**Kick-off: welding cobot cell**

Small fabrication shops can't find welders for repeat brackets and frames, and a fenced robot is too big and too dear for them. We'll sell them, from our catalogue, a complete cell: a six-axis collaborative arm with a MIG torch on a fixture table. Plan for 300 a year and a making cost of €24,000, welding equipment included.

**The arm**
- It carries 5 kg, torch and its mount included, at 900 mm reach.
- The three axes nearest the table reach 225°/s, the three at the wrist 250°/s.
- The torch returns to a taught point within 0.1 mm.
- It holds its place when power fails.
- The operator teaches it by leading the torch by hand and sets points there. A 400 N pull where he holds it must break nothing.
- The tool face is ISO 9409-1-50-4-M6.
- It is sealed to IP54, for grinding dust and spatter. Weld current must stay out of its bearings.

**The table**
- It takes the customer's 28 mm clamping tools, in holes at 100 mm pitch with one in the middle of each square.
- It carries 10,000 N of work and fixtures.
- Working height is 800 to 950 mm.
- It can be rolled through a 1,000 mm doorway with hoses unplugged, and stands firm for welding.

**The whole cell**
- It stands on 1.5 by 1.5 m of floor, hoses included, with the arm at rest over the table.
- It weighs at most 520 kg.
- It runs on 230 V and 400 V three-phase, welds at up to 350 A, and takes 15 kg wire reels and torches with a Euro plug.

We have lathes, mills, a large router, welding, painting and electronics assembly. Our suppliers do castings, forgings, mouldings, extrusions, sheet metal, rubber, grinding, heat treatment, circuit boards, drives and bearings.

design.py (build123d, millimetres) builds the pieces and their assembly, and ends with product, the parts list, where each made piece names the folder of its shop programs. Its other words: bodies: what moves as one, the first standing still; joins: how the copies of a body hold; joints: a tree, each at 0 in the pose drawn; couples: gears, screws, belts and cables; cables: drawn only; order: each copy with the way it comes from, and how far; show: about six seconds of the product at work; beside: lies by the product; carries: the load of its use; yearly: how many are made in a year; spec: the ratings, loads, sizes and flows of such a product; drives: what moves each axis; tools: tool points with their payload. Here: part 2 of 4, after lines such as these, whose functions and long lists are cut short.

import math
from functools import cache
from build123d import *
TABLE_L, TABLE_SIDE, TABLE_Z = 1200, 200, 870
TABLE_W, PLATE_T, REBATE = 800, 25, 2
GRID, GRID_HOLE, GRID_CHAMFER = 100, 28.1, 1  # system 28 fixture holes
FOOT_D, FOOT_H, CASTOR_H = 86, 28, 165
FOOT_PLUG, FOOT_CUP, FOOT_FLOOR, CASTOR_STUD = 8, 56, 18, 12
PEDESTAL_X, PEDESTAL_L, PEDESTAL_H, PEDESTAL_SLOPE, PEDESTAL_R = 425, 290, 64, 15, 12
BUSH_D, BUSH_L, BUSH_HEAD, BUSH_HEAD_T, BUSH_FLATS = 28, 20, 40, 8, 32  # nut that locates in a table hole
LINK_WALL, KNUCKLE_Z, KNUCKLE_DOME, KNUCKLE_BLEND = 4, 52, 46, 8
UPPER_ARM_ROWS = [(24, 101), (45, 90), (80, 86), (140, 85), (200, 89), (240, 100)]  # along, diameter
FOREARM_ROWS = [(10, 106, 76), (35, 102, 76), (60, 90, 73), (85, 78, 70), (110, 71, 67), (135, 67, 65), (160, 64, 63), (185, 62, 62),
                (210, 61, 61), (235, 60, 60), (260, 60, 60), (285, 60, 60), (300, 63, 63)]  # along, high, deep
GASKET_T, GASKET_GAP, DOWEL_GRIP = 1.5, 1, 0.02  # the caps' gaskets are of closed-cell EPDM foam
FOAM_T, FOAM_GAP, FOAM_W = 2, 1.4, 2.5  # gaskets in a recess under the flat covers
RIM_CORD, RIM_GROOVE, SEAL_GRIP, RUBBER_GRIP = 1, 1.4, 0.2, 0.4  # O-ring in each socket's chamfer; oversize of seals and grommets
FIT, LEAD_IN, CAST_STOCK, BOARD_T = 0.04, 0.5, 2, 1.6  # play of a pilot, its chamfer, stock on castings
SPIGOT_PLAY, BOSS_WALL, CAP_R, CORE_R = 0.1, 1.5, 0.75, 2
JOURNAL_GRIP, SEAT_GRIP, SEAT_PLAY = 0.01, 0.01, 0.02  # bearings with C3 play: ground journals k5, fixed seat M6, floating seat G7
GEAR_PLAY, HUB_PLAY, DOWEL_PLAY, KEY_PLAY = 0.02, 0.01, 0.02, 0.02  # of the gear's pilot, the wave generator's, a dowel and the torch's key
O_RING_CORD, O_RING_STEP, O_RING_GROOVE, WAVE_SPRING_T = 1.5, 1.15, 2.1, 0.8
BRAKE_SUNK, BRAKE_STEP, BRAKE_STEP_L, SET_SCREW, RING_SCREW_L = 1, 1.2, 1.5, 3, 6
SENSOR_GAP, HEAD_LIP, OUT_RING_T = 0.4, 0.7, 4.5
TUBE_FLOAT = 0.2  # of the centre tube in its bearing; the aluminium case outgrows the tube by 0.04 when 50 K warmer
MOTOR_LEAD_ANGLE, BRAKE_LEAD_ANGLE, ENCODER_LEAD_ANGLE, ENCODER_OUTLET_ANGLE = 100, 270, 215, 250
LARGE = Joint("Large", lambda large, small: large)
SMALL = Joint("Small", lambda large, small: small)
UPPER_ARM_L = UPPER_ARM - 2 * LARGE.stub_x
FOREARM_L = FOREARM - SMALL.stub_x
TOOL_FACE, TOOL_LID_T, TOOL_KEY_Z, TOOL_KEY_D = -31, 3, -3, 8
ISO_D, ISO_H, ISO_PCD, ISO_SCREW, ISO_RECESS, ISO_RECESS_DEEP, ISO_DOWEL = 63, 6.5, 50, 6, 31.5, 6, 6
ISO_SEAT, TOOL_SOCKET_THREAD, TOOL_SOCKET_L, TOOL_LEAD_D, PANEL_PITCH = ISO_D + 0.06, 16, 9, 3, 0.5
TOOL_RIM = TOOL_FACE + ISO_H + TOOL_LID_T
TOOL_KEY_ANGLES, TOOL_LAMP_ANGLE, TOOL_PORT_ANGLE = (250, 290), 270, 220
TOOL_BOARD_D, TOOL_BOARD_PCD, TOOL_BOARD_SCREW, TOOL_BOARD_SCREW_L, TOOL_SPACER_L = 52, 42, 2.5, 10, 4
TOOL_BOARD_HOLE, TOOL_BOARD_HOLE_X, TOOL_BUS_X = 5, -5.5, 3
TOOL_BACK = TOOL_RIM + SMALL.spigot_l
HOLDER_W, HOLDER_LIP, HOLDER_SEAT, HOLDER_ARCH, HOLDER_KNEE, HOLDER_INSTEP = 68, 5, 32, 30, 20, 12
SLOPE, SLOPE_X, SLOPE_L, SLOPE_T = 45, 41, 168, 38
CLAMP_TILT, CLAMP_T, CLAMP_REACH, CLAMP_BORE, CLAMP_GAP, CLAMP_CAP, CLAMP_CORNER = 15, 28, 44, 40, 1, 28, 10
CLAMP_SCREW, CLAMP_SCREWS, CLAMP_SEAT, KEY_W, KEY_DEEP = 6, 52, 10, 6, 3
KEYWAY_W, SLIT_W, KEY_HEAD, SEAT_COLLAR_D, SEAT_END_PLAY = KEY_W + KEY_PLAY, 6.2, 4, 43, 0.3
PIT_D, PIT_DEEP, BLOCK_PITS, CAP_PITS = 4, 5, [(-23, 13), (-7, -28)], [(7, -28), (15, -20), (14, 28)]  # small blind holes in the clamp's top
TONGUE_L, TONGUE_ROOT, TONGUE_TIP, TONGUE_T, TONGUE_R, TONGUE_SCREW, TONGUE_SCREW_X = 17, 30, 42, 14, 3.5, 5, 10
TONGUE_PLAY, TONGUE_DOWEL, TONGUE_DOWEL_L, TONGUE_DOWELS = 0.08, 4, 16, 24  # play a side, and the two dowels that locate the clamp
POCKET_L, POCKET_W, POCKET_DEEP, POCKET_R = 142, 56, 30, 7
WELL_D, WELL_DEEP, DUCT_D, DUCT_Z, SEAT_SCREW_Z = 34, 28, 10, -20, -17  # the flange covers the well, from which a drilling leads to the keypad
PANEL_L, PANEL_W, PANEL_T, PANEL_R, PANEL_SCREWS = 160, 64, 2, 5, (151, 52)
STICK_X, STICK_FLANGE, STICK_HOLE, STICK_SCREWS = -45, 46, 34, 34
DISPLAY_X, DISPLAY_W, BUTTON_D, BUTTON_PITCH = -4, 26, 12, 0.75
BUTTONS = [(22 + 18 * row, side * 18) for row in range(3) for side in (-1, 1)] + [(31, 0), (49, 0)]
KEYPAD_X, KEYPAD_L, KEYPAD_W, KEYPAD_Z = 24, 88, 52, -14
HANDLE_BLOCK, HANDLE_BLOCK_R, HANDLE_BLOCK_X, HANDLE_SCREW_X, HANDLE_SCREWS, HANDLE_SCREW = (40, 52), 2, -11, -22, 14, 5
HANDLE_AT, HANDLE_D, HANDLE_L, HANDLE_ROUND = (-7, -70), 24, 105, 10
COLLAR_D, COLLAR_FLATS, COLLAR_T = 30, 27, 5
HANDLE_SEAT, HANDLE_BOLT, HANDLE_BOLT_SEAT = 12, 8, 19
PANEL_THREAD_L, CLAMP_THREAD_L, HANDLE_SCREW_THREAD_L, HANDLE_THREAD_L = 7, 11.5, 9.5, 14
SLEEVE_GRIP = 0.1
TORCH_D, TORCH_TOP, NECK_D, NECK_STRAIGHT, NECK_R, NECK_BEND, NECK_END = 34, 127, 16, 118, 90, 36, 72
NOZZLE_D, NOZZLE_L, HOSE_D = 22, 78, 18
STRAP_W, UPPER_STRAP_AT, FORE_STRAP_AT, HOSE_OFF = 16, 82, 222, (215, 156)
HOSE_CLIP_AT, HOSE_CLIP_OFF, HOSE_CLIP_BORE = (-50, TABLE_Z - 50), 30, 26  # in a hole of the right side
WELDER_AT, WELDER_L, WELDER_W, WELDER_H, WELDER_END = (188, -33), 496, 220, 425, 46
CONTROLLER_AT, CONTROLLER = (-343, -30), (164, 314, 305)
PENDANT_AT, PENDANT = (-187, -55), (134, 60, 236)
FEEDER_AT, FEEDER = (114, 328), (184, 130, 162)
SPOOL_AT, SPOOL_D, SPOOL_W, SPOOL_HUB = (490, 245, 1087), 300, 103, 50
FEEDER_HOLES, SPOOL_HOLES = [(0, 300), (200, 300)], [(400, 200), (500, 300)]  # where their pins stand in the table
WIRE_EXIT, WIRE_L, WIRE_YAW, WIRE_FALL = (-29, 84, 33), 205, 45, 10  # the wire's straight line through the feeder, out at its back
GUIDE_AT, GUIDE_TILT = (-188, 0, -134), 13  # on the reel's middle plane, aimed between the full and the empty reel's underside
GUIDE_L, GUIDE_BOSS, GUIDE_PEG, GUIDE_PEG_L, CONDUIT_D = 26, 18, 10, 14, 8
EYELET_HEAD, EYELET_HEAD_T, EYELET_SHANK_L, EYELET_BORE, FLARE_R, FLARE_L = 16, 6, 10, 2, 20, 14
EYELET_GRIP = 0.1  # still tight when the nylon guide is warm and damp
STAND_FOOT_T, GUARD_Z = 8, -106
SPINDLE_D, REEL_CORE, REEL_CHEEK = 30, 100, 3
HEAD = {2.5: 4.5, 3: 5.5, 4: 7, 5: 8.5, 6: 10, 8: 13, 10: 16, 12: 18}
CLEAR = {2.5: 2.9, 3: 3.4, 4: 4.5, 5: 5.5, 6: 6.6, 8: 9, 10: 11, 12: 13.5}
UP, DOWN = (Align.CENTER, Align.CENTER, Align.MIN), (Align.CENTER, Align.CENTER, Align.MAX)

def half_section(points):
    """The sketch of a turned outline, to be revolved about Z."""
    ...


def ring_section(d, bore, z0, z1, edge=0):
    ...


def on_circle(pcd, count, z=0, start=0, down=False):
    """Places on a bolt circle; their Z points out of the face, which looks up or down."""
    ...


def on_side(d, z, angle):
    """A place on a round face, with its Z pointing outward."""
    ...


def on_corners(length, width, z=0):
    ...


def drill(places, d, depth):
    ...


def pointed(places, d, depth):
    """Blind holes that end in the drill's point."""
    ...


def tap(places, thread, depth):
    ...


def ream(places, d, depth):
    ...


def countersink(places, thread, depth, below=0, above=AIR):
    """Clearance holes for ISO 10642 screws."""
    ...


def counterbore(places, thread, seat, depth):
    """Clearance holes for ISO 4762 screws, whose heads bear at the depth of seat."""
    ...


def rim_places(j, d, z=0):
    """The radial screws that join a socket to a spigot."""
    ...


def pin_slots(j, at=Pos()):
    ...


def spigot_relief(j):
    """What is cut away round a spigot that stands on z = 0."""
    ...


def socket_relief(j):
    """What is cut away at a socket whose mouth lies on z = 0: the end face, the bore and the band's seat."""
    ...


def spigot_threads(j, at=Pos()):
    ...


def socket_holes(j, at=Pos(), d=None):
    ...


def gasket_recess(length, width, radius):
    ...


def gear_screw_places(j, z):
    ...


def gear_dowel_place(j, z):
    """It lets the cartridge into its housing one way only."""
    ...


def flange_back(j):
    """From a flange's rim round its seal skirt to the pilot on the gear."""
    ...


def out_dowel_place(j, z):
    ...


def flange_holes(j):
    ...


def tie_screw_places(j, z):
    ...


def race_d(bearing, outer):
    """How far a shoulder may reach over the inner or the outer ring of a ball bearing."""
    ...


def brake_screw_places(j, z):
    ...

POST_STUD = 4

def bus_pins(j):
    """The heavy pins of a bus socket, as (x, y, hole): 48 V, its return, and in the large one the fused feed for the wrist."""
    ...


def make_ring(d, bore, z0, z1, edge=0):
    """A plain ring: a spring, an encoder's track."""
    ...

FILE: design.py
@cache
def gear_case(j):
    """The gear's two fixed rings as one: the output bearing's outer ring, and behind it the circular spline with its pilot and its O-ring's groove."""
    race, teeth, pilot, end = j.out_d + 0.1, j.cup_d + 0.4, j.gear_pilot - GEAR_PLAY, j.gear_end + j.pilot_l
    groove = j.o_ring + O_RING_CORD - O_RING_GROOVE
    with BuildPart() as case:
        revolve(half_section([(race, j.face + 1), (j.gear_body, j.face + 1, 0.5), (j.gear_body, j.gear_seat), (j.gear_d, j.gear_seat, 0.5), (j.gear_d, j.gear_end, 0.5),
                              (pilot, j.gear_end), (pilot, end, 0.3), (teeth, end), (teeth, j.gear_z - 1), (j.out_d + 4, j.gear_z - 1), (j.out_d + 4, j.race_end),
                              (race, j.race_end), (race, j.roller_z + 3), (race + 6, j.roller_z), (race, j.roller_z - 3)]), Axis.Z)
        revolve(ring_section(groove + 2 * O_RING_GROOVE, groove, j.gear_end - O_RING_STEP, j.gear_end), Axis.Z, mode=Mode.SUBTRACT)
        drill(gear_screw_places(j, j.gear_seat), CLEAR[j.gear_screw], j.gear_end - j.gear_seat)
        drill(tie_screw_places(j, j.gear_end), j.tie_screw, j.gear_end - j.gear_z)
        drill([place * Rot(180, 0, 0) for place in gear_dowel_place(j, j.gear_end)], j.gear_dowel + DOWEL_PLAY, 5)
    return case.part


@cache
def make_circular_spline(j):
    with BuildPart() as spline:
        add(gear_case(j))
        split(bisect_by=Plane.XY.offset(j.race_end), keep=Keep.TOP)
    return spline.part


@cache
def make_roller_outer_ring(j):
    with BuildPart() as ring:
        add(gear_case(j))
        split(bisect_by=Plane.XY.offset(j.race_end), keep=Keep.BOTTOM)
    return ring.part


@cache
def make_roller_inner_ring(j):
    """The gear's output, with its crossed rollers drawn as a ridge. The wide bearing reaches back round the cup."""
    floor, nose, pilot = j.face + j.out_w, j.face - 4, j.out_pilot - FIT
    bore, seat = j.tube_d - 2 * j.tube_wall, j.tube_d - HUB_PLAY - DOWEL_GRIP
    skirt = [(j.cup_d + 2, j.race_end), (j.cup_d + 2, floor)] * (j.race_end > floor)
    with BuildPart() as ring:
        revolve(half_section([(bore, nose, 0.5), (pilot, nose, 0.5), (pilot, j.face), (j.out_d, j.face), (j.out_d, j.roller_z - 3), (j.out_d + 6, j.roller_z), (j.out_d, j.roller_z + 3),
                              (j.out_d, j.race_end), *skirt, (seat, floor, 0.3), (seat, j.face), (bore, j.face)]), Axis.Z)
        drill(on_circle(j.out_pcd, j.out_screws, j.face, down=True), j.out_screw, j.out_w - 2)
        drill(out_dowel_place(j, j.face), j.out_dowel + DOWEL_PLAY, j.out_dowel_l / 2 + 1)
    return ring.part


@cache
def make_flexspline(j):
    start, boss, inside = j.face + j.out_w, 0.64 * j.cup_d, j.cup_d - 1.2
    with BuildPart() as cup:
        revolve(half_section([(j.tube_d + 1, start), (boss, start), (boss, start + 1), (j.cup_d, start + 1), (j.cup_d, j.gear_end), (inside, j.gear_end),
                              (inside, start + 1.6), (boss, start + 1.6), (boss, start + 4), (j.tube_d + 1, start + 4)]), Axis.Z)
    return cup.part


@cache
def make_wave_generator(j):
    d, web, recess = j.cup_d - 1.4, j.hub_z - j.hub_t, j.hub_pcd + HEAD[j.small_screw] + 2
    with BuildPart() as wave:
        revolve(half_section([(recess, j.gear_z), (d, j.gear_z, 0.5), (d, j.hub_z), (j.hub_pilot, j.hub_z), (j.hub_pilot, web), (recess, web)]), Axis.Z)
        drill(on_circle(j.hub_pcd, j.hub_screws, j.hub_z), CLEAR[j.small_screw], j.hub_t)
    return wave.part


@cache
def make_stator(j):
    """Laminations between the end turns of twelve coils."""
    bore, turns = j.rotor_d + 1, 3
    with BuildPart() as stator:
        revolve(half_section([(bore + 3, j.stator_z), (j.stator_d - 4, j.stator_z, 1), (j.stator_d - 4, j.stator_z + turns), (j.stator_d, j.stator_z + turns), (j.stator_d, j.stator_end, 0.3),
                              (bore + 3, j.stator_end), (bore + 3, j.stator_end - turns), (bore, j.stator_end - turns), (bore, j.stator_z + turns), (bore + 3, j.stator_z + turns)]), Axis.Z)
        with Locations((0, 0, j.stator_z)), PolarLocations(j.stator_d / 2 - 8, 12):
            Box(j.stator_d / 3, 1.5, turns - 0.5, align=UP, mode=Mode.SUBTRACT)
    return stator.part


@cache
def make_rotor(j):
    """Its sleeve stops on the circlip."""
    bore, stop, low, high = j.front_bearing[0], j.clip_z + j.clip_t, j.stator_z + 3, j.stator_end - 3
    with BuildPart() as rotor:
        revolve(half_section([(bore, stop), (bore + 4, stop), (bore + 4, low), (j.rotor_d, low, 0.5), (j.rotor_d, high, 0.5), (bore, high)]), Axis.Z)
    return rotor.part


@cache
def make_brake(j):
    """Magnet, armature and counter plate, with the gap in which the disc runs. The step on its rim centres the encoders' head."""
    bore, gap, low, high = j.brake_hub + 1, j.brake_pcd - 5, j.key_z - 0.2, j.key_z + 2.2
    pilot, step = j.brake_d - 2 * BRAKE_STEP, j.brake_end - BRAKE_STEP_L
    with BuildPart() as brake:
        revolve(half_section([(bore, j.brake_z), (j.brake_d, j.brake_z), (j.brake_d, step), (pilot, step), (pilot, j.brake_end, 0.3), (bore, j.brake_end),
                              (bore, high), (gap, high), (gap, low), (bore, low)]), Axis.Z)
        with Locations(Rot(0, 0, BRAKE_LEAD_ANGLE) * Pos(j.lead_r - 1.5, 0, j.case_end + 2)):  # outlet of its lead
            Box(7, 6, 5, align=UP)
        drill(brake_screw_places(j, j.brake_end), CLEAR[j.small_screw], j.brake_end - j.brake_z)
    return brake.part


def hub_square(j, play=0):
    """Four flats on the round hub."""
    with BuildSketch() as square:
        Circle((j.brake_hub + play) / 2)
        Rectangle(j.hub_square + play, j.hub_square + play, rotation=45, mode=Mode.INTERSECT)
    return square.sketch


@cache
def make_brake_disc(j):
    with BuildPart() as disc:
        with BuildSketch(Plane.XY.offset(j.key_z)):
            Circle(j.brake_pcd / 2 - 3)
            add(hub_square(j, 0.06), mode=Mode.SUBTRACT)
        extrude(amount=2)
    return disc.part


def hub_screw_place(j, d):
    return on_side(d, (j.brake_end + j.ring_z) / 2, 0)


@cache
def make_brake_hub(j):
    """It is set flush with the shaft's end. Its key takes the torque; the set screw only keeps it there. The motor's encoder ring sits on its end, and comes off with it."""
    bore, neck = j.rear_bearing[0] - 0.06, j.key_z + 3
    with BuildPart() as hub:
        revolve(half_section([(bore, neck), (j.brake_hub, neck), (j.brake_hub, j.ring_z), (j.hub_square, j.ring_z), (j.hub_square, j.shaft_end, 0.3), (bore, j.shaft_end)]), Axis.Z)
        with BuildSketch(Plane.XY.offset(neck)):
            add(hub_square(j))
            Circle(bore / 2, mode=Mode.SUBTRACT)
        extrude(amount=-5)
        with BuildSketch(Plane.XY.offset(j.key_z)), Locations((-j.shaft_bore / 2 - 0.1, 0)):
            Rectangle((bore - j.shaft_bore) / 2 + 0.5, j.key_w, align=(Align.MAX, Align.CENTER))
        extrude(amount=j.shaft_end - j.key_z)
        drill([hub_screw_place(j, j.brake_hub)], SET_SCREW, 5)
    return hub.part


ENCODER_OUTLET = (7, 6, 5)


@cache
def make_encoder_head(j):
    """A cup on the brake's step. It holds the centre tube's bearing, and on each face two sensors that lie opposite each other, so that run-out cancels."""
    pilot, skirt, room = j.brake_d - 2 * BRAKE_STEP + FIT, j.brake_end - BRAKE_STEP_L, j.brake_pcd - CLEAR[j.small_screw] - 2
    seat, lip = j.tube_bearing[1] - SEAT_GRIP, race_d(j.tube_bearing, True) + 0.6
    with BuildPart() as head:
        revolve(half_section([(pilot, skirt), (j.brake_d, skirt), (j.brake_d, j.head_end, 0.3), (seat, j.head_end, 0.3), (seat, j.head_z + HEAD_LIP), (lip, j.head_z + HEAD_LIP),
                              (lip, j.head_z), (room, j.head_z), (room, j.brake_end), (pilot, j.brake_end)]), Axis.Z)
        low, high = j.shaft_end + SENSOR_GAP, j.tube_end - OUT_RING_T - SENSOR_GAP
        with Locations(*on_circle(j.ring_d - 3.4, 2, low, 90)):
            Box(5, 3, high - low, align=UP)
        with Locations(Rot(0, 0, ENCODER_OUTLET_ANGLE) * Pos(j.brake_d / 2 - 1, 0, j.brake_end)):  # outlet of its lead
            Box(*ENCODER_OUTLET, align=(Align.MIN, Align.CENTER, Align.MIN))
        drill(brake_screw_places(j, j.head_end), CLEAR[j.small_screw], j.head_end - j.brake_end)
    return head.part


def ring_screw_place(j, d):
    return on_side(d, j.tube_end - OUT_RING_T / 2, 0)


@cache
def make_output_ring(j):
    """The track lies on its lower face, and is set on a feeler gauge over the sensors. Its boss then stands clear of the bearing, which slides on the tube as the joint warms."""
    boss, end, face = race_d(j.tube_bearing, False) - 0.2, j.head_end + TUBE_FLOAT, j.tube_end - OUT_RING_T
    with BuildPart() as ring:
        revolve(half_section([(j.tube_d, end), (boss, end), (boss, face), (j.ring_d, face), (j.ring_d, j.tube_end, 0.3), (j.tube_d, j.tube_end)]), Axis.Z)
        drill([ring_screw_place(j, j.ring_d)], SET_SCREW, j.ring_d / 2)
    return ring.part


@cache
def make_lip_seal(seat, shaft, z0, width):
    """Its lip is drawn 0.2 into the shaft."""
    d, end = seat + SEAL_GRIP, z0 + width
    with BuildPart() as seal:
        revolve(half_section([(shaft + 0.8, z0), (d, z0, 0.3), (d, end, 0.3), (d - 1.6, end), (d - 1.6, z0 + 1.2), (shaft + 1.6, z0 + 1.2), (shaft + 1.6, end - 1), (shaft - 0.4, end - 1.4)]), Axis.Z)
    return seal.part


def tube_seal_place(j):
    """In the rotor shaft's nose, with its lip toward the gear's grease; the centre tube goes through it on a fitting cone."""
    return Pos(0, 0, j.hub_z - 2 + j.tube_seal[1]) * Rot(180, 0, 0)


@cache
def make_o_ring(bore, cord):
    with BuildPart() as ring:
        Torus((bore + cord) / 2, cord / 2)
    return ring.part


@cache
def make_cable_bush(j):
    """It lines an end of the way through the joint; its collar stands on z = 0."""
    hole = j.tube_d - 2 * j.tube_wall
    with BuildPart() as bush:
        revolve(half_section([(hole - 1.6, -3.5), (hole + RUBBER_GRIP, -3.5, 0.3), (hole + RUBBER_GRIP, 0), (j.tube_d + 2, 0), (j.tube_d + 2, 1), (hole - 1.6, 1, 0.6)]), Axis.Z)
    return bush.part


@cache
def make_post(j):
    with BuildPart() as post:
        with BuildSketch():
            RegularPolygon(j.post_af / 2, 6, major_radius=False)
        extrude(amount=j.post_l)
        Cylinder(j.small_screw / 2, POST_STUD, align=DOWN)
        drill([Pos(0, 0, j.post_l)], j.small_screw, 7)
    return post.part


@cache
def make_socket(size):
    """A keyed socket with its latching plug, standing on z = 0."""
    across, long, high = size
    with BuildPart() as socket:
        Box(long, across, high, align=UP)
        with Locations((0, 0, high)):
            Box(0.6 * long, 0.3 * across, 0.6, align=UP)
    return socket.part


SIGNAL_SOCKET, WIDE_SOCKET = (7, 3.6, 3.4), (11, 3.6, 3.4)


def socket_places(j):
    """On the board, whose underside is z = 0: the two bus sockets above; motor, brake and encoder below, at the rim."""
    below = lambda angle: Rot(0, 0, angle) * Pos(j.lead_r, 0, 0) * Rot(180, 0, 0)
    half = j.bus_socket[1] / 2
    return dict(tube=Pos(j.bus_lean - j.bend - half, 0, BOARD_T), stub=Pos(j.board_flat - 1 - half, 0, BOARD_T), motor=below(MOTOR_LEAD_ANGLE),
                brake=below(BRAKE_LEAD_ANGLE), encoder=below(ENCODER_LEAD_ANGLE))


# ================================================================ Upper arm, forearm and tool flange
UPPER_ARM_ENDS = [Pos(), Pos(0, 0, UPPER_ARM_L) * Rot(180, 0, 0)]


@cache
def upper_arm_skin(inset=0, past=0):
    """The waisted tube, or with an inset its core. It can be made to run on past both ends."""
    j = LARGE
    end = (j.spigot_d - 2 * CAST_STOCK if inset else j.rim_d) / 2
    straight = j.socket_l + (7 if inset else 1)
    rows = [(d / 2 - inset * (1.15 if d > 95 else 1), z) for z, d in UPPER_ARM_ROWS if min(z, UPPER_ARM_L - z) > straight + 8]
    with BuildPart() as skin:
        with BuildSketch(Plane.XZ):
            with BuildLine():
                Spline((end, straight), *rows, (end, UPPER_ARM_L - straight))
                Polyline((end, straight), (end, -past), (0, -past), (0, UPPER_ARM_L + past), (end, UPPER_ARM_L + past), (end, UPPER_ARM_L - straight))
            make_face()
        revolve(axis=Axis.Z)
    return skin.part


@cache
def make_upper_arm():
    with BuildPart() as arm:
        add(upper_arm_skin())
        add(upper_arm_skin(LINK_WALL), mode=Mode.SUBTRACT)
        for end in UPPER_ARM_ENDS:
            add(end * revolve(socket_relief(LARGE), Axis.Z, mode=Mode.PRIVATE), mode=Mode.SUBTRACT)
            socket_holes(LARGE, end)
    return arm.part


FOREARM_END = Pos(FOREARM_L, 0, -KNUCKLE_Z) * Rot(0, -90, 0)


@cache
def forearm_skin(inset=0):
    """Knuckle, neck and wrist bell, or with an inset their core. The elbow's spigot stands on z = 0."""
    radius, top, past = LARGE.stub_d / 2 - inset, LARGE.socket_l + 2 * CAST_STOCK, 2 * CAST_STOCK
    bell = (SMALL.spigot_d - 2 * CAST_STOCK if inset else SMALL.rim_d + 1) / 2
    bell_x, (neck_x, neck_d, _) = FOREARM_L - SMALL.socket_l - (5 if inset else 1), FOREARM_ROWS[-1]
    with BuildPart() as skin:
        with BuildSketch(Plane.XZ.rotated((0, 0, 180))):
            with BuildLine():
                crown = inset - KNUCKLE_Z - KNUCKLE_DOME
                Bezier((0, crown), (radius, crown), (radius, -KNUCKLE_Z), weights=(1, math.sqrt(0.5), 1))  # a quarter ellipse
                mouth = [(radius, -12), (LARGE.spigot_bore / 2, -4), (LARGE.spigot_bore / 2, top)] if inset else [(radius, top)]
                Polyline((radius, -KNUCKLE_Z), *mouth, (0, top), (0, crown))
            make_face()
        revolve(axis=Axis.Z)
        for x, high, deep in FOREARM_ROWS:
            with BuildSketch(Plane.YZ.offset(x)), Locations((0, -KNUCKLE_Z)):
                Ellipse(deep / 2 - inset, high / 2 - inset, rotation=90)
        loft()
        fillet([edge for edge in skin.edges() if 15 < edge.center().X < radius + 1 and edge.geom_type == GeomType.BSPLINE], KNUCKLE_BLEND + inset)
        with BuildSketch(Plane.XY.offset(-KNUCKLE_Z)):
            with BuildLine():
                Spline((neck_x, neck_d / 2 - inset), (bell_x, bell), tangents=[(1, 0.2), (1, 0.5)])
                Polyline((bell_x, bell), (FOREARM_L + past, bell), (FOREARM_L + past, 0), (neck_x, 0), (neck_x, neck_d / 2 - inset))
            make_face()
        revolve(axis=Axis((0, 0, -KNUCKLE_Z), (1, 0, 0)))
    return skin.part


@cache
def make_forearm():
    with BuildPart() as arm:
        add(forearm_skin())
        add(forearm_skin(LINK_WALL), mode=Mode.SUBTRACT)
        revolve(spigot_relief(LARGE), Axis.Z, mode=Mode.SUBTRACT)
        add(FOREARM_END * revolve(socket_relief(SMALL), Axis.Z, mode=Mode.PRIVATE), mode=Mode.SUBTRACT)
        spigot_threads(LARGE)
        pin_slots(LARGE)
        socket_holes(SMALL, FOREARM_END)
    return arm.part


def tool_body_profile():
    j = SMALL
    return [(j.spigot_d, TOOL_RIM, RIM_GROOVE), (j.rim_d, TOOL_RIM, LEAD_IN), *flange_back(j)]


TOOL_KEYS = [on_side(SMALL.rim_d, TOOL_KEY_Z, angle) for angle in TOOL_KEY_ANGLES]
TOOL_PORT, TOOL_LAMP = on_side(SMALL.rim_d, TOOL_KEY_Z, TOOL_PORT_ANGLE), on_side(SMALL.rim_d, TOOL_KEY_Z, TOOL_LAMP_ANGLE)
LAMP_D = 6


@cache
def make_tool_body():
    j = SMALL
    with BuildPart() as body:
        revolve(half_section(tool_body_profile()), Axis.Z)
        flange_holes(j)
        socket_holes(j, Pos(0, 0, TOOL_RIM), j.rim_d)
        drill([*TOOL_KEYS, TOOL_PORT], TOOL_KEY_D, 8)
        drill([TOOL_LAMP], LAMP_D, 8)
    return body.part


def tool_plate_profile():
    j, lid, floor = SMALL, TOOL_FACE + ISO_H, TOOL_FACE + ISO_RECESS_DEEP
    return [(ISO_RECESS, TOOL_FACE, LEAD_IN), (ISO_D - FIT, TOOL_FACE, LEAD_IN), (ISO_D - FIT, lid), (j.rim_d, lid, 1), (j.rim_d, TOOL_RIM, LEAD_IN), (j.spigot_d - SPIGOT_PLAY, TOOL_RIM),
            (j.spigot_d - SPIGOT_PLAY, TOOL_BACK, LEAD_IN), (TOOL_SOCKET_THREAD, TOOL_BACK), (TOOL_SOCKET_THREAD, floor), (ISO_RECESS, floor)]


TOOL_THREAD_L, TOOL_DOWEL_L, ISO_THREAD_L, TOOL_BOARD_THREAD_L = 5.5, 7, 10, 5.5
TOOL_SOCKET = Pos(0, 0, TOOL_FACE + ISO_RECESS_DEEP) * Rot(180, 0, 0)


def tool_board_places(z):
    return on_circle(TOOL_BOARD_PCD, 3, z)


@cache
def make_tool_plate():
    j = SMALL
    with BuildPart() as plate:
        revolve(half_section(tool_plate_profile()), Axis.Z)
        tap(on_circle(ISO_PCD, 4, TOOL_FACE, 45, down=True), ISO_SCREW, ISO_THREAD_L)
        ream(on_circle(ISO_PCD, 1, TOOL_FACE, 180, down=True), ISO_DOWEL - DOWEL_GRIP, TOOL_DOWEL_L)
        tap(rim_places(j, j.spigot_d, TOOL_RIM), j.rim_screw, TOOL_THREAD_L)
        pin_slots(j, Pos(0, 0, TOOL_RIM))
        tap(tool_board_places(TOOL_BACK), TOOL_BOARD_SCREW, TOOL_BOARD_THREAD_L)
    return plate.part


# On the tool board, whose underside is z = 0: the bus, and the leads of keypad, port and buttons
TOOL_BOARD_SOCKETS = dict(bus=Pos(TOOL_BUS_X, 0, BOARD_T), keypad=Pos(-17, 0, BOARD_T), port=Rot(0, 0, TOOL_PORT_ANGLE) * Pos(14.5, 0, BOARD_T),
                          keys=Rot(0, 0, TOOL_LAMP_ANGLE) * Pos(14.5, 0, BOARD_T))


@cache
def make_tool_board():
    """The flange's ports, buttons and lamp, and the end of the bus."""
    with BuildPart() as board:
        with BuildSketch():
            Circle(TOOL_BOARD_D / 2)
            with Locations((TOOL_BOARD_HOLE_X, 0)):
                Circle(TOOL_BOARD_HOLE / 2, mode=Mode.SUBTRACT)
            with Locations(*tool_board_places(0)):
                Circle(TOOL_BOARD_SCREW / 2 + 0.1, mode=Mode.SUBTRACT)
        extrude(amount=BOARD_T)
        for x, y, hole in bus_pins(SMALL):
            drill([TOOL_BOARD_SOCKETS["bus"] * Pos(x, y)], hole, BOARD_T)
    return board.part


@cache
def make_flange_socket():
    """A sealed M12 socket with the keypad's angled plug; its thread points to -Z."""
    outlet = ISO_RECESS_DEEP - DUCT_Z
    with BuildPart() as socket:
        revolve(half_section([(0, -TOOL_SOCKET_L), (TOOL_SOCKET_THREAD, -TOOL_SOCKET_L, 0.8), (TOOL_SOCKET_THREAD, 0), (12, 0), (12, 6), (15, 6), (15, 16), (13, 16),
                              (13, outlet + 6, 2), (0, outlet + 6)]), Axis.Z)
        with BuildSketch():
            RegularPolygon(9.5, 6, major_radius=False)
        extrude(amount=3)
        with Locations(on_side(0, outlet, 0)):
            Cylinder(4.5, 14, align=UP)
    return socket.part


# ================================================================ Torch holder. Its origin is the middle of the tool face, X points to the torch
SLOPE_TOP = Pos(SLOPE_X, 0, HOLDER_LIP) * Rot(0, SLOPE, 0)
PANEL = SLOPE_TOP * Pos(SLOPE_L / 2, 0, 0)
TOE = SLOPE_TOP * Pos(SLOPE_L, 0, 0) * Rot(0, CLAMP_TILT - SLOPE, 0)
CLAMP = TOE * Pos(CLAMP_REACH, 0, 0)
POCKET = (POCKET_L, POCKET_W, POCKET_R)
DOVETAIL_SCREW = Pos(TONGUE_SCREW_X - CLAMP_REACH, 0, 0)
DOVETAIL_DOWELS = [DOVETAIL_SCREW * Pos(0, side * TONGUE_DOWELS / 2, -TONGUE_T) for side in (-1, 1)]
DUCT = on_side(2 * SLOPE_X + 4, DUCT_Z, 0)


def holder_side():
    """The cranked outline seen from the side, as (x, z)."""
    under, sole = Plane(SLOPE_TOP * Pos(0, 0, -SLOPE_T)), Plane(TOE * Pos(0, 0, -CLAMP_T))
    run = Axis(under.origin, under.x_dir)
    arch, knee = run.intersect(Plane.XY.offset(-HOLDER_SEAT)), run.intersect(sole)
    toe = [(TOE * Pos(x, 0, z)).position for x, z in ((TONGUE_L, -CLAMP_T), (TONGUE_L, 0), (0, 0))]
    with BuildSketch() as side:
        Polygon((-HOLDER_W / 2, HOLDER_LIP), (-HOLDER_W / 2, -HOLDER_SEAT), *[(p.X, p.Z) for p in (arch, knee, *toe)], (SLOPE_X, HOLDER_LIP), align=None)
        fillet(side.vertices().sort_by_distance((arch.X, arch.Z, 0))[0], HOLDER_ARCH)
        fillet(side.vertices().sort_by_distance((knee.X, knee.Z, 0))[0], HOLDER_KNEE)
        fillet(side.vertices().sort_by_distance((toe[-1].X, toe[-1].Z, 0))[0], HOLDER_INSTEP)
    return side.sketch


def dovetail(play=0):
    """The holder's toe seen from above: its shoulders on x = 0 and its tongue."""
    root, tip = TONGUE_ROOT / 2 + play, TONGUE_TIP / 2 + play
    with BuildSketch() as toe:
        Polygon((-20, -HOLDER_W), (0, -HOLDER_W), (0, -root), (TONGUE_L + play, -tip), (TONGUE_L + play, tip), (0, root), (0, HOLDER_W), (-20, HOLDER_W), align=None)
        fillet([v for v in toe.vertices() if abs(v.Y) < HOLDER_W / 2], TONGUE_R)
    return toe.sketch


@cache
def make_holder():
    with BuildPart() as holder:
        extrude(Plane.XZ * holder_side(), HOLDER_W / 2, both=True)
        with BuildSketch(Plane.XY.offset(HOLDER_LIP)):  # round heel
            Rectangle(HOLDER_W, 2 * HOLDER_W, align=(Align.MAX, Align.CENTER))
            Circle(HOLDER_W / 2, mode=Mode.SUBTRACT)
        extrude(amount=-2 * HOLDER_SEAT, mode=Mode.SUBTRACT)
        with BuildSketch(Plane(TOE)):  # dovetail
            Rectangle(2 * TONGUE_L, 2 * HOLDER_W, align=(Align.MIN, Align.CENTER))
            add(dovetail(), mode=Mode.SUBTRACT)
        extrude(amount=2 * CLAMP_T, both=True, mode=Mode.SUBTRACT)
        with Locations(TOE * Pos(TONGUE_L, 0, -TONGUE_T)):
            Box(2 * TONGUE_L, 2 * HOLDER_W, CLAMP_T, align=DOWN, mode=Mode.SUBTRACT)
        countersink([CLAMP * DOVETAIL_SCREW], TONGUE_SCREW, TONGUE_T, above=1)
        ream([CLAMP * place * Rot(180, 0, 0) for place in DOVETAIL_DOWELS], TONGUE_DOWEL + DOWEL_PLAY / 2, TONGUE_DOWEL_L / 2 + 1)
        with BuildSketch(Plane(PANEL)):  # room for the keypad
            RectangleRounded(POCKET_L, POCKET_W, POCKET_R)
        extrude(amount=-POCKET_DEEP, mode=Mode.SUBTRACT)
        extrude(Plane(PANEL) * gasket_recess(*POCKET), -FOAM_GAP, mode=Mode.SUBTRACT)
        tap([PANEL * place for place in on_corners(*PANEL_SCREWS)], 3, PANEL_THREAD_L)
        drill([Pos(0, 0, HOLDER_LIP)], ISO_SEAT, HOLDER_LIP)  # seat for ISO 9409-1-50-4-M6
        drill([Pos()], WELL_D, WELL_DEEP)  # room for the keypad's plug, and the way for its lead
        drill([DUCT], DUCT_D, SLOPE_X)
        counterbore(on_circle(ISO_PCD, 4, -HOLDER_SEAT - 10, 45, down=True), ISO_SCREW, HOLDER_SEAT + 10 + SEAT_SCREW_Z, HOLDER_SEAT + 10)
        ream(on_circle(ISO_PCD, 1, 0, 180), ISO_DOWEL + 0.03, TOOL_DOWEL_L)
    return holder.part


def clamp_screw_places(x):
    return [Pos(x, side * CLAMP_SCREWS / 2, -CLAMP_T / 2) * Rot(0, 90, 0) for side in (-1, 1)]


def handle_screw_places(side, y):
    return [Pos(HANDLE_SCREW_X, side * y, -CLAMP_T / 2 + k * HANDLE_SCREWS / 2) * Rot(-90 * side, 0, 0) for k in (-1, 1)]


def clamp_block_outline():
    """Seen from above, about the torch's axis: half of the bore, with its keyway."""
    with BuildSketch() as outline:
        with Locations((-CLAMP_REACH, 0)):
            Rectangle(CLAMP_REACH - CLAMP_GAP / 2, HOLDER_W, align=(Align.MIN, Align.CENTER))
        Circle(CLAMP_BORE / 2, mode=Mode.SUBTRACT)
        SlotOverall(CLAMP_BORE + 2 * KEY_DEEP, KEYWAY_W, mode=Mode.SUBTRACT)
    return outline.sketch


@cache
def make_clamp_block():
    with BuildPart() as block:
        extrude(clamp_block_outline(), -CLAMP_T)
        extrude(Pos(-CLAMP_REACH, 0) * dovetail(TONGUE_PLAY), -TONGUE_T, mode=Mode.SUBTRACT)
        drill([DOVETAIL_SCREW], TONGUE_SCREW, CLAMP_T)
        ream(DOVETAIL_DOWELS, TONGUE_DOWEL - DOWEL_GRIP, TONGUE_DOWEL_L / 2 + 0.5)
        pointed([Pos(at) for at in BLOCK_PITS], PIT_D, PIT_DEEP)
        tap(clamp_screw_places(-CLAMP_GAP / 2), CLAMP_SCREW, CLAMP_THREAD_L)
        for side in (-1, 1):  # the handle fits either side
            tap(handle_screw_places(side, HOLDER_W / 2), HANDLE_SCREW, HANDLE_SCREW_THREAD_L)
    return block.part


def clamp_cap_outline():
    with BuildSketch() as outline:
        with Locations((CLAMP_GAP / 2, 0)):
            Rectangle(CLAMP_CAP - CLAMP_GAP / 2, HOLDER_W, align=(Align.MIN, Align.CENTER))
        chamfer(outline.vertices().group_by(Axis.X)[-1], CLAMP_CORNER)
        Circle(CLAMP_BORE / 2, mode=Mode.SUBTRACT)
    return outline.sketch


@cache
def make_clamp_cap():
    with BuildPart() as cap:
        extrude(clamp_cap_outline(), -CLAMP_T)
        counterbore(clamp_screw_places(CLAMP_CAP), CLAMP_SCREW, CLAMP_CAP - CLAMP_SEAT, CLAMP_CAP)
        pointed([Pos(at) for at in CAP_PITS], PIT_D, PIT_DEEP)
    return cap.part


def sleeve_profile():
    return [(TORCH_D - SLEEVE_GRIP, -CLAMP_T), (CLAMP_BORE, -CLAMP_T, LEAD_IN), (CLAMP_BORE, 0, LEAD_IN), (TORCH_D - SLEEVE_GRIP, 0)]


@cache
def make_sleeve():
    """It keeps the weld current out of the arm, and is slit so that the clamp closes it."""
    with BuildPart() as sleeve:
        revolve(half_section(sleeve_profile()), Axis.Z)
        with Locations((-CLAMP_BORE / 2, 0)):
            Box(CLAMP_BORE / 2, SLIT_W, CLAMP_T, align=DOWN, mode=Mode.SUBTRACT)
    return sleeve.part


HANDLE = Pos(HANDLE_AT)
HANDLE_UNDERSIDE = HANDLE * Pos(0, 0, -CLAMP_T) * Rot(180, 0, 0)


@cache
def make_handle_block():
    width, length = HANDLE_BLOCK
    with BuildPart() as block:
        with BuildSketch(), Locations((HANDLE_BLOCK_X, -(HOLDER_W + length) / 2)):
            RectangleRounded(width, length, HANDLE_BLOCK_R)
        extrude(amount=-CLAMP_T)
        counterbore(handle_screw_places(-1, HOLDER_W / 2 + length), HANDLE_SCREW, length - HANDLE_SEAT, length)
        counterbore([HANDLE, HANDLE_UNDERSIDE], HANDLE_BOLT, CLAMP_T - HANDLE_BOLT_SEAT, CLAMP_T)  # it is turned over for the other side
    return block.part


def collar_hexagon():
    with BuildSketch() as hexagon:
        RegularPolygon(COLLAR_FLATS / 2, 6, major_radius=False, rotation=30)
    return hexagon.sketch


@cache
def make_handle():
    with BuildPart() as handle:
        with BuildSketch(Plane.XZ) as section:
            Rectangle(HANDLE_D / 2, HANDLE_L, align=Align.MIN)
            fillet(section.vertices().group_by(Axis.Y)[-1].sort_by(Axis.X)[-1], HANDLE_ROUND)
            Rectangle(COLLAR_D / 2, COLLAR_T, align=Align.MIN)
        revolve(axis=Axis.Z)
        extrude(collar_hexagon(), HANDLE_L, mode=Mode.INTERSECT)
        tap([Rot(180, 0, 0)], HANDLE_BOLT, HANDLE_THREAD_L)
    return handle.part

@cache
def make_panel():
    with BuildPart() as panel:
        with BuildSketch():
            RectangleRounded(PANEL_L, PANEL_W, PANEL_R)
            with GridLocations(*PANEL_SCREWS, 2, 2):
                Circle(CLEAR[3] / 2, mode=Mode.SUBTRACT)
            with Locations((STICK_X, 0)):
                Circle(STICK_HOLE / 2, mode=Mode.SUBTRACT)
                with GridLocations(STICK_SCREWS, STICK_SCREWS, 2, 2):
                    Circle(CLEAR[3] / 2, mode=Mode.SUBTRACT)
            with Locations((DISPLAY_X, 0)):
                RectangleRounded(DISPLAY_W + 0.6, DISPLAY_W + 0.6, 2, mode=Mode.SUBTRACT)
            with Locations(*BUTTONS):
                Circle(BUTTON_D / 2 + 0.1, mode=Mode.SUBTRACT)
        extrude(amount=PANEL_T)
    return panel.part


@cache
def make_keypad_board():
    with BuildPart() as board:
        with BuildSketch():
            RectangleRounded(KEYPAD_L, KEYPAD_W, POCKET_R - 1)
        extrude(amount=BOARD_T)
    return board.part


# ================================================================ Bought parts on the holder
STICK_FLANGE_T = 4


@cache
def make_joystick():
    """Flange, boot and the case under the panel; z = 0 is the panel's face."""
    with BuildPart() as stick:
        with BuildSketch():
            RectangleRounded(STICK_FLANGE, STICK_FLANGE, 4)
        extrude(amount=STICK_FLANGE_T)
        revolve(half_section([(0, -22), (STICK_HOLE - 1, -22), (STICK_HOLE - 1, STICK_FLANGE_T), (36, STICK_FLANGE_T), (36, 9, 1), (30, 10), (30, 15, 1), (23, 16), (21, 23, 1), (10, 26), (10, 36), (0, 36)]), Axis.Z)
        drill(on_corners(STICK_SCREWS, STICK_SCREWS, STICK_FLANGE_T), 3, STICK_FLANGE_T)
    return stick.part


@cache
def make_joystick_knob():
    with BuildPart() as knob:
        revolve(half_section([(0, 36), (16, 36), (29, 43), (30, 52), (22, 62), (11, 63), (10, 65), (0, 65)]), Axis.Z)
    return knob.part


@cache
def make_display():
    with BuildPart() as display:
        with BuildSketch(Plane.XY.offset(KEYPAD_Z + BOARD_T)):
            RectangleRounded(DISPLAY_W, DISPLAY_W, 2)
        extrude(amount=PANEL_T + 1 - KEYPAD_Z - BOARD_T)
        with BuildSketch():  # sealing flange behind the panel
            RectangleRounded(DISPLAY_W + 4, DISPLAY_W + 4, 3)
        extrude(amount=-2)
    return display.part


@cache
def make_button(d, below):
    """A panel button or lamp: bezel and key on z = 0, body below."""
    with BuildPart() as button:
        revolve(half_section([(0, -below), (d, -below), (d, 0), (d + 2.5, 0), (d + 2.5, 1.6, 0.5), (0.75 * d, 1.6), (0.75 * d, 2.6, 0.4), (0, 2.6)]), Axis.Z)
    return button.part


@cache
def make_button_nut():
    with BuildPart() as nut:
        with BuildSketch():
            RegularPolygon(BUTTON_D / 2 + 1, 6, major_radius=False)
            Circle(BUTTON_D / 2, mode=Mode.SUBTRACT)
        extrude(amount=-BUTTON_NUT_T)
    return nut.part


BUTTON_NUT_T = 2.5
KEYPAD_SOCKETS = [Pos(KEYPAD_X - KEYPAD_L / 2 + 8, y, KEYPAD_Z) * Rot(180, 0, 0) for y in (-19, 19)]  # flange and joystick, beside the display
NECK_ROOT = -72
NECK_TIP = Pos(-NECK_R, 0, -NECK_STRAIGHT) * Rot(0, NECK_BEND, 0) * Pos(NECK_R, 0, -NECK_END)


@cache
def make_torch_body():
    """It is laid into the clamp from the side. The collar under the clamp and the head of the key above it set its height."""
    seat, tip = -CLAMP_T - SEAT_END_PLAY, CLAMP_BORE / 2 + KEY_DEEP - KEY_PLAY
    with BuildPart() as torch:
        revolve(half_section([(0, NECK_ROOT), (24, NECK_ROOT), (33, -66), (33, -58), (30, -58), (30, -54), (36, -54), (SEAT_COLLAR_D, seat), (TORCH_D, seat),
                              (TORCH_D, 20), (27, TORCH_TOP - 10), (29, TORCH_TOP - 9), (29, TORCH_TOP, 2), (0, TORCH_TOP)]), Axis.Z)
        for reach, height in ((tip, 4 - CLAMP_T), (tip + KEY_HEAD, KEY_HEAD)):  # key and its head
            with BuildSketch(), Locations((-reach / 2, 0)):
                SlotOverall(reach, KEY_W)
            extrude(amount=height)
    return torch.part


@cache
def make_torch_neck():
    with BuildPart() as neck:
        with BuildLine(Plane.XZ):
            start = Line((0, NECK_ROOT), (0, -NECK_STRAIGHT))
            bend = JernArc(start @ 1, start % 1, NECK_R, -NECK_BEND)
            Line(bend @ 1, bend @ 1 + (bend % 1) * NECK_END)
        with BuildSketch(Plane.XY.offset(NECK_ROOT)):
            Circle(NECK_D / 2)
            Circle(2.5, mode=Mode.SUBTRACT)
        sweep()
    return neck.part


@cache
def make_nozzle():
    with BuildPart() as nozzle:
        revolve(half_section([(5, 0), (NOZZLE_D + 2, 0, 2), (NOZZLE_D + 2, -26, 1), (NOZZLE_D - 1, -26), (NOZZLE_D - 1, 18 - NOZZLE_L), (16, -NOZZLE_L), (13, -NOZZLE_L), (17, 18 - NOZZLE_L), (17, -30), (5, -30)]), Axis.Z)
    return nozzle.part


@cache
def make_contact_tip():
    with BuildPart() as tip:
        revolve(half_section([(0, -30), (10, -30), (10, -50), (8, -50), (8, 4 - NOZZLE_L), (4, -NOZZLE_L), (1.2, -NOZZLE_L), (1.2, -NOZZLE_L - 6), (0, -NOZZLE_L - 6)]), Axis.Z)
    return tip.part


@cache
def make_strap_liner(d):
    return make_ring(d + 5, d - 0.6, -STRAP_W / 2, STRAP_W / 2, 0.8)


@cache
def make_strap(d):
    """The band, with its worm screw toward the front."""
    with BuildPart() as strap:
        revolve(ring_section(d + 6.2, d + 5, -3, 3), Axis.Z)
        with Locations(on_side(d + 5.4, 0, -90)):
            Box(7, 12, 6, align=UP)
            with Locations((0, 3, 3.2)):
                Cylinder(2.5, 14, rotation=(90, 0, 0))
    return strap.part


@cache
def make_hose_clip():
    """Its pin stands in a table hole along -X, and the hose is pushed in through the gap in its ring and slides there."""
    with BuildPart() as clip:
        with Locations(Rot(0, 90, 0)):
            Cylinder(GRID_HOLE / 2 + 0.04, PLATE_T - 1, align=DOWN)
            Cylinder(18, 5, align=UP)
        with BuildSketch():
            Rectangle(HOSE_CLIP_OFF, 20, align=(Align.MIN, Align.CENTER))
            with Locations((HOSE_CLIP_OFF, 0)):
                Circle(HOSE_CLIP_BORE / 2 + 4)
                Circle(HOSE_CLIP_BORE / 2, mode=Mode.SUBTRACT)
                Rectangle(HOSE_CLIP_BORE, HOSE_D - 3, align=(Align.MIN, Align.CENTER), mode=Mode.SUBTRACT)
        extrude(amount=8, both=True)
    return clip.part


@cache
def make_torch_plug():
    """The Euro plug at the other end of the torch's hose: its spigot points to -Z."""
    with BuildPart() as plug:
        revolve(half_section([(0, -PLUG_THREAD_L), (PLUG_THREAD, -PLUG_THREAD_L, 1), (PLUG_THREAD, 0), (42, 0, 1), (42, 22, 2), (34, 22), (HOSE_D + 4, PLUG_L), (0, PLUG_L)]), Axis.Z)
    return plug.part


PLUG_THREAD, PLUG_THREAD_L, PLUG_PITCH, PLUG_L = 33, 12, 2, 60


# ================================================================ Bought units round the arm
@cache
def make_castor_body():
    """A levelling castor stands on z = 0; its wheel trails toward -X."""
    with BuildPart() as body:
        with BuildSketch(Plane.XZ) as side:
            Polygon((-107, 34), (64, 34), (71, 116), (71, CASTOR_H - 11), (-71, CASTOR_H - 11), (-107, 105), align=None)
            fillet(side.vertices(), 15)
        extrude(amount=68, both=True)
        with BuildSketch(), Locations((-18, 0)):
            RectangleRounded(180, 124, 49)
        extrude(amount=CASTOR_H, mode=Mode.INTERSECT)
        revolve(half_section([(0, CASTOR_H - 15), (110, CASTOR_H - 15), (110, CASTOR_H), (CASTOR_STUD, CASTOR_H), (CASTOR_STUD, CASTOR_H + 15), (0, CASTOR_H + 15)]), Axis.Z)
        with Locations((15, 0, 90)):  # window for the adjuster
            Box(86, 150, 44, mode=Mode.SUBTRACT)
        with Locations((-94, 0, 0)):  # fork for the wheel
            Box(116, 49, 109, align=UP, mode=Mode.SUBTRACT)
        drill([Pos(15, 0, 75)], 30, 75)
    return body.part


@cache
def make_castor_wheel():
    with BuildPart() as wheel:
        Cylinder(45, 49, rotation=(90, 0, 0))
        fillet(wheel.edges().filter_by(GeomType.CIRCLE), 3)
    return wheel.part


@cache
def make_castor_adjuster():
    with BuildPart() as adjuster:
        with BuildSketch(Plane.XY.offset(71)):
            Circle(41)
            with PolarLocations(45, 12):
                Circle(7.5, mode=Mode.SUBTRACT)
        extrude(amount=41)
    return adjuster.part


@cache
def make_castor_foot():
    with BuildPart() as foot:
        revolve(half_section([(0, 0), (98, 0, 2), (90, 22, 3), (30, 22), (30, 71), (0, 71)]), Axis.Z)
    return foot.part


GRILLE_XS, GRILLE_W, GRILLE_H, GRILLE_Z = (43, 161), 80, 238, 26
RAIL_Y, RAIL_Z, RAIL_D = 38, 506, 18


@cache
def make_welder_case():
    with BuildPart() as case:
        with Locations((0, 0, 8)):
            Box(WELDER_L, WELDER_W - 8, WELDER_H - 8, align=UP)
        fillet(case.edges().filter_by(Axis.X).group_by(Axis.Z)[-1], 14)
        with Locations((0, 0, WELDER_H)):  # lid of the tool tray
            Box(WELDER_L, WELDER_W - 60, 48, align=UP)
        chamfer(case.edges().filter_by(Axis.X).group_by(Axis.Z)[-1], 14)
        with Locations(*[(x, 26 - WELDER_W / 2, WELDER_H) for x in (-124, 184)]):  # its hinges
            Box(48, 8, 16, align=UP)
        with BuildSketch(Plane.XZ.offset(WELDER_W / 2 - 30)), Locations(*[(side * 232, WELDER_H + 22) for side in (-1, 1)]):  # its latches
            SlotOverall(22, 15, rotation=90)
        extrude(amount=3)
        with BuildSketch(Plane.XZ.offset(WELDER_W / 2 - 4)), Locations((0, WELDER_H / 2 - 6)):  # seam round the side panel
            RectangleRounded(WELDER_L - 6, WELDER_H - 30, 5)
            RectangleRounded(WELDER_L - 10, WELDER_H - 34, 3, mode=Mode.SUBTRACT)
        extrude(amount=-1.5, mode=Mode.SUBTRACT)
        with Locations(*[Pos(x, 4 - WELDER_W / 2, z) * Rot(90, 0, 0) for x in (-233, 233) for z in (20, 120, 232, 392)], Pos(0, 4 - WELDER_W / 2, 18) * Rot(90, 0, 0)):
            Cone(4.5, 3, 2, align=UP)  # screw heads
    return case.part


@cache
def make_welder_end():
    """A moulded end frame with its bumper, horn and sockets; it stands out toward +X."""
    with BuildPart() as end:
        with BuildSketch(Plane.XZ) as side:
            Polygon((0, 0), (WELDER_END, 0), (WELDER_END, 262), (WELDER_END + 28, 288), (WELDER_END + 18, 368), (WELDER_END - 12, 384), (WELDER_END - 12, 455), (WELDER_END + 10, 500), (20, 545), (0, 520), align=None)
            fillet(side.vertices(), 6)
        extrude(amount=WELDER_W / 2, both=True)
        with BuildSketch(Plane.YZ) as front:
            half = WELDER_W / 2 + 1
            Polygon((-half, -1), (half, -1), (half, 450), (52, 546), (-52, 546), (-half, 450), align=None)
            fillet(front.vertices().group_by(Axis.Y)[-1], 25)
        extrude(amount=100, mode=Mode.INTERSECT)
        with Locations(*[Pos(WELDER_END, y, z) * Rot(0, 90, 0) for y, z in WELDER_SOCKETS]):
            Cylinder(14, 8, align=UP)
    return end.part


WELDER_SOCKETS = [(-55, 95), (55, 95), (0, 40)]


@cache
def make_welder_grille():
    with BuildPart() as grille:
        Box(GRILLE_W, 3, GRILLE_H, align=(Align.CENTER, Align.MAX, Align.MIN))
        with Locations(*[(0, -3, 7 + 8 * k) for k in range(29)]):
            Box(GRILLE_W - 6, 4, 3, mode=Mode.SUBTRACT)
    return grille.part


@cache
def make_welder_rail():
    with BuildPart() as rail:
        Cylinder(RAIL_D / 2, WELDER_L, rotation=(0, 90, 0))
    return rail.part


@cache
def make_controller():
    width, depth, height = CONTROLLER
    with BuildPart() as case:
        Box(width, depth, height, align=UP)
        fillet(case.edges().filter_by(Axis.Y), 7)
        with Locations((0, -depth / 2, height / 2)):  # sunken front panel
            Box(width - 12, 4, height - 12, mode=Mode.SUBTRACT)
        with BuildSketch(Plane.XY.offset(height)), Locations((20, 0)):  # fan grille
            for radius, count in ((12, 6), (24, 10), (36, 14)):
                with PolarLocations(radius, count):
                    RegularPolygon(5, 4)
        extrude(amount=-6, mode=Mode.SUBTRACT)
        with Locations((16, 2 - depth / 2, 180)):  # rating plate
            Box(110, 2, 92)
        with Locations((-17, 2 - depth / 2, 289)):  # type plate
            Box(42, 2, 16)
        with BuildSketch(Plane.XZ.offset(depth / 2 - 14)), Locations((0, height / 2)):  # seam behind the front frame
            Rectangle(width + 2, height + 2)
            RectangleRounded(width - 2, height - 2, 6, mode=Mode.SUBTRACT)
        extrude(amount=1.5, mode=Mode.SUBTRACT)
    return case.part


@cache
def make_controller_socket():
    with BuildPart() as socket:
        with BuildSketch():
            RectangleRounded(36, 14, 3)
        extrude(amount=1.5)
        with BuildSketch():
            Trapezoid(22, 9, 80)
            with GridLocations(29, 0, 2, 1):
                Circle(2.4)
        extrude(amount=6)
    return socket.part


@cache
def make_pendant():
    width, depth, height = PENDANT
    with BuildPart() as pendant:
        Box(width, depth, height, align=UP)
        fillet(pendant.edges().filter_by(Axis.Y), 14)
        with Locations((0, -depth / 2, 100)):  # screen
            Box(width - 30, 3, 140, mode=Mode.SUBTRACT)
    return pendant.part


@cache
def make_stop_button():
    with BuildPart() as button:
        revolve(half_section([(0, 0), (16, 0), (16, 10), (26, 12), (26, 19, 3), (0, 21)]), Axis.Z)
    return button.part


FEEDER_FOOT = 28
WIRE_OUT = Pos(WIRE_EXIT) * Rot(0, 0, -WIRE_YAW) * Rot(0, -90 - WIRE_FALL, 0)  # the torch's socket; the wire leaves along its Z
WIRE_IN = WIRE_OUT * Pos(0, 0, -WIRE_L)


@cache
def make_feeder():
    """Case and foot rails of the wire feeder, which stands on z = 0."""
    length, width, height = FEEDER
    with BuildPart() as feeder:
        with Locations((0, 0, FEEDER_FOOT)):
            Box(length, width, height - 45, align=UP)
        with Locations(*[(x, -width / 2, z) for x in (-46, 46) for z in (89, 104, 119)]):  # louvres
            Cylinder(5, 48, rotation=(0, 90, 0))
        with Locations((-length / 2 - 10, 0, FEEDER_FOOT), (length / 2 + 14, 0, FEEDER_FOOT)):
            Box(28, width - 20, 42, align=UP)
        with Locations((length / 2 + 14, 0, FEEDER_FOOT)):  # inlet block
            Box(36, 70, 128, align=UP)
        with Locations((-10, 0, FEEDER_FOOT - 12)):
            Box(length + 80, width + 10, 16, align=UP)
        with Locations((-length / 2 - 30, 0, 0), (length / 2 + 15, 0, 0)):
            Box(40, width + 10, FEEDER_FOOT, align=UP)
        with Locations(*[(x - FEEDER_AT[0], y - FEEDER_AT[1], FEEDER_FOOT) for x, y in FEEDER_HOLES]):
            Cylinder(BUSH_D / 2, FEEDER_FOOT + PLATE_T - 1, align=DOWN)
        with Locations(WIRE_IN):  # inlet for the wire's conduit, and in line with it the torch's socket
            Cylinder(7, 45, align=UP)
        with Locations(WIRE_OUT):
            Cylinder(22, 55, align=DOWN)
            Cylinder(23, 2 * PLUG_L, align=UP, mode=Mode.SUBTRACT)
        drill([WIRE_OUT], PLUG_THREAD, PLUG_THREAD_L + 2)
    return feeder.part


@cache
def make_feeder_lid():
    length, width, height = FEEDER
    with BuildPart() as lid:
        with Locations((-2, 0, FEEDER_FOOT + height - 45)):
            Box(length - 4, width, 45, align=UP)
        fillet(lid.edges().filter_by(Axis.X).group_by(Axis.Z)[-1], 14)
        with Locations(*[(x, 0, FEEDER_FOOT + height) for x in (-72, 72)]):  # lugs of the carrying strap
            Cylinder(17, 50, rotation=(90, 0, 0))
    return lid.part


@cache
def make_feeder_motor():
    """The half of the gear motor's end shield that stands out of the case."""
    with BuildPart() as motor:
        revolve(half_section([(0, -30), (22, -30), (22, -26), (98, -26), (98, -30), (110, -30, 2), (110, 30, 3), (0, 30)]), Axis.Z)
        with Locations(*on_circle(64, 6, -26, 0, down=True)):  # screw heads
            Cylinder(3.5, 3, align=UP)
        split(bisect_by=Plane.YZ.offset(-8), keep=Keep.BOTTOM)
    return motor.part


@cache
def make_spool_stand():
    """Foot, beam, hook, guard and spindle. The spool's axis runs along Y through the origin."""
    floor = TABLE_Z - SPOOL_AT[2]
    behind = SPOOL_W / 2 + 12
    with BuildPart() as stand:
        with Locations((-40, 10, floor)):
            Box(200, 150, STAND_FOOT_T, align=UP)
        with Locations((-20, behind, floor)):
            Box(70, 20, 30 - floor, align=UP)
        with Locations((0, behind / 2, 0)):
            Cylinder(SPINDLE_D / 2, behind, rotation=(90, 0, 0))
        with Locations((-140, behind, -100)):
            Box(208, 20, 56)
        with BuildSketch(Plane.XZ.offset(60)) as guard:
            Polygon((-198, GUARD_Z), (-158, GUARD_Z), (-158, 52), (-194, 52), align=None)
            fillet(guard.vertices().group_by(Axis.Y)[-1].sort_by(Axis.X)[0], 34)
        extrude(amount=-60 - behind)
        drill([Pos(*GUIDE_AT[:2], GUARD_Z) * Rot(180, 0, 0)], GUIDE_PEG, GUIDE_PEG_L + 1)
        with BuildSketch(Plane.XZ.offset(50)):
            Polygon((-242, -128), (-214, -128), (-214, -72), (-220, -72), (-217, 70), (-233, 72), (-247, 54), (-234, 50), (-233, -36), (-242, -60), align=None)
        extrude(amount=-14)
        with Locations((-228, 8, -112)):
            Box(28, 100, 32)
        with Locations(*[(x - SPOOL_AT[0], y - SPOOL_AT[1], floor) for x, y in SPOOL_HOLES]):
            Cylinder(BUSH_D / 2, PLATE_T - 1, align=DOWN)
    return stand.part


SPOOL_NUT = (SPOOL_W / 2 + 0.5, SPOOL_W / 2 + 9)  # along the hub


@cache
def make_spool_hub():
    """It keeps the live wire off the stand and the table."""
    back = -SPOOL_W / 2 - 2
    with BuildPart() as hub:
        revolve(half_section([(SPINDLE_D, back), (REEL_CORE, back), (REEL_CORE, back + 2), (SPOOL_HUB, back + 2), (SPOOL_HUB, SPOOL_NUT[1]), (0, SPOOL_NUT[1]), (0, 0), (SPINDLE_D, 0)]), Axis.Z)
    return hub.part


GUIDE_MOUTH = Rot(0, 90 - GUIDE_TILT, 0) * Pos(0, 0, GUIDE_L / 2)  # the eyelet's seat; its Z points to the reel


@cache
def make_wire_guide():
    """An insulating post under the stand's guard. Its bore takes the eyelet from the reel's side and the conduit from the other."""
    with BuildPart() as guide:
        with Locations((0, 0, GUARD_Z - GUIDE_AT[2])):
            Box(20, 24, GUARD_Z - GUIDE_AT[2] + 14, align=DOWN)
            Cylinder(GUIDE_PEG / 2 + 0.03, GUIDE_PEG_L, align=UP)
        with Locations(GUIDE_MOUTH):
            Cylinder(GUIDE_BOSS / 2, GUIDE_L, align=DOWN)
        drill([GUIDE_MOUTH], CONDUIT_D, GUIDE_L)
    return guide.part


@cache
def make_wire_eyelet():
    """Polished ceramic, with its head on z = 0. Its mouth flares to 44 degrees, and the wire comes in at 22 at most."""
    bore, shank, throat = EYELET_BORE / 2, (CONDUIT_D + EYELET_GRIP) / 2, EYELET_HEAD_T - FLARE_L
    with BuildPart() as eyelet:
        with BuildSketch(Plane.XZ):
            with BuildLine():
                flare = JernArc((bore, throat), (0, 1), FLARE_R, -math.degrees(math.asin(FLARE_L / FLARE_R)))
                Polyline(flare @ 1, (EYELET_HEAD / 2, EYELET_HEAD_T), (EYELET_HEAD / 2, 0), (shank, 0), (shank, -EYELET_SHANK_L), (bore, -EYELET_SHANK_L), flare @ 0)
            make_face()
        revolve(axis=Axis.Z)
    return eyelet.part


@cache
def make_spool():
    """The wire on its reel."""
    return make_ring(SPOOL_D - 22, REEL_CORE, REEL_CHEEK - SPOOL_W / 2, SPOOL_W / 2 - REEL_CHEEK)


@cache
def make_reel():
    half, inside, d = SPOOL_W / 2, SPOOL_W / 2 - REEL_CHEEK, SPOOL_D - 22
    with BuildPart() as reel:
        revolve(half_section([(SPOOL_HUB, -half), (d, -half), (d, -inside), (REEL_CORE, -inside), (REEL_CORE, inside), (d, inside), (d, half), (SPOOL_HUB, half)]), Axis.Z)
    return reel.part


@cache
def make_spool_rim():
    return make_ring(SPOOL_D, SPOOL_D - 22, -2.5, 2.5, 1)


def table_pin():
    """The pin with which an accessory stands in a table hole."""
    Cylinder(BUSH_D / 2, PLATE_T - 1, align=DOWN)


@cache
def make_rest_button():
    with BuildPart() as button:
        revolve(half_section([(0, 0), (52, 0, 2), (52, 12, 2), (46, 12), (46, 26, 5), (0, 26)]), Axis.Z)
        table_pin()
    return button.part


@cache
def make_stop_bolt():
    with BuildPart() as bolt:
        revolve(half_section([(0, -PEDESTAL_H - PLATE_T), (BUSH_D, -PEDESTAL_H - PLATE_T, 2), (BUSH_D, 0), (34, 0), (34, 4), (24, 4), (15, 44, 4), (0, 44)]), Axis.Z)
    return bolt.part


@cache
def make_screw_clamp():
    """Post, swinging arm and pressure spindle."""
    with BuildPart() as clamp:
        revolve(half_section([(0, 0), (32, 0), (32, 22, 4), (22, 22), (22, 80), (0, 80)]), Axis.Z)
        table_pin()
        with Locations((-8, 0, 83)):
            Cylinder(11, 210, rotation=(0, 90, 0))
        with Locations((52, 0, 84)):
            Box(90, 22, 30)
        with Locations((-66, 0, 0)):
            Cylinder(8, 80, align=UP)
            Cone(12, 8, 8, align=UP)
    return clamp.part


@cache
def make_lever_clamp():
    with BuildPart() as clamp:
        with BuildSketch(Plane.XZ):
            Polygon((-12, 0), (18, 0), (18, 100), (10, 114), (10, 170), (-6, 170), (-6, 114), (-12, 100), align=None)
        extrude(amount=15, both=True)
        table_pin()
        with Locations((3, 0, 0)):
            Box(10, 36, 104, align=UP)
    return clamp.part


@cache
def make_lever_guard():
    with BuildPart() as guard:
        revolve(half_section([(0, 170), (24, 170), (35, 182), (35, 196), (28, 205), (0, 205)]), Axis.Z)
    return guard.part


@cache
def make_lever_grip():
    with BuildPart() as grip:
        for z, x, wide, deep in ((205, 0, 28, 22), (245, 3, 34, 25), (285, 10, 30, 23), (308, 14, 22, 18)):
            with BuildSketch(Plane.XY.offset(z)), Locations((x, 0)):
                Ellipse(wide / 2, deep / 2)
        loft()
    return grip.part


@cache
def make_stop_angle():
    with BuildPart() as angle:
        with BuildSketch(), Locations((-10, 10)):
            RectangleRounded(76, 62, 10)
        extrude(amount=14)
        with Locations((-9, 32, 0)):
            Box(60, 18, 104, align=UP)
        with Locations((32, 32, 88)):
            Cylinder(7, 44, rotation=(0, 90, 0))
        with BuildSketch(Plane.XY.offset(14)), Locations((-10, -2)):  # clamping strap
            SlotOverall(60, 30)
        extrude(amount=10)
        table_pin()
    return angle.part
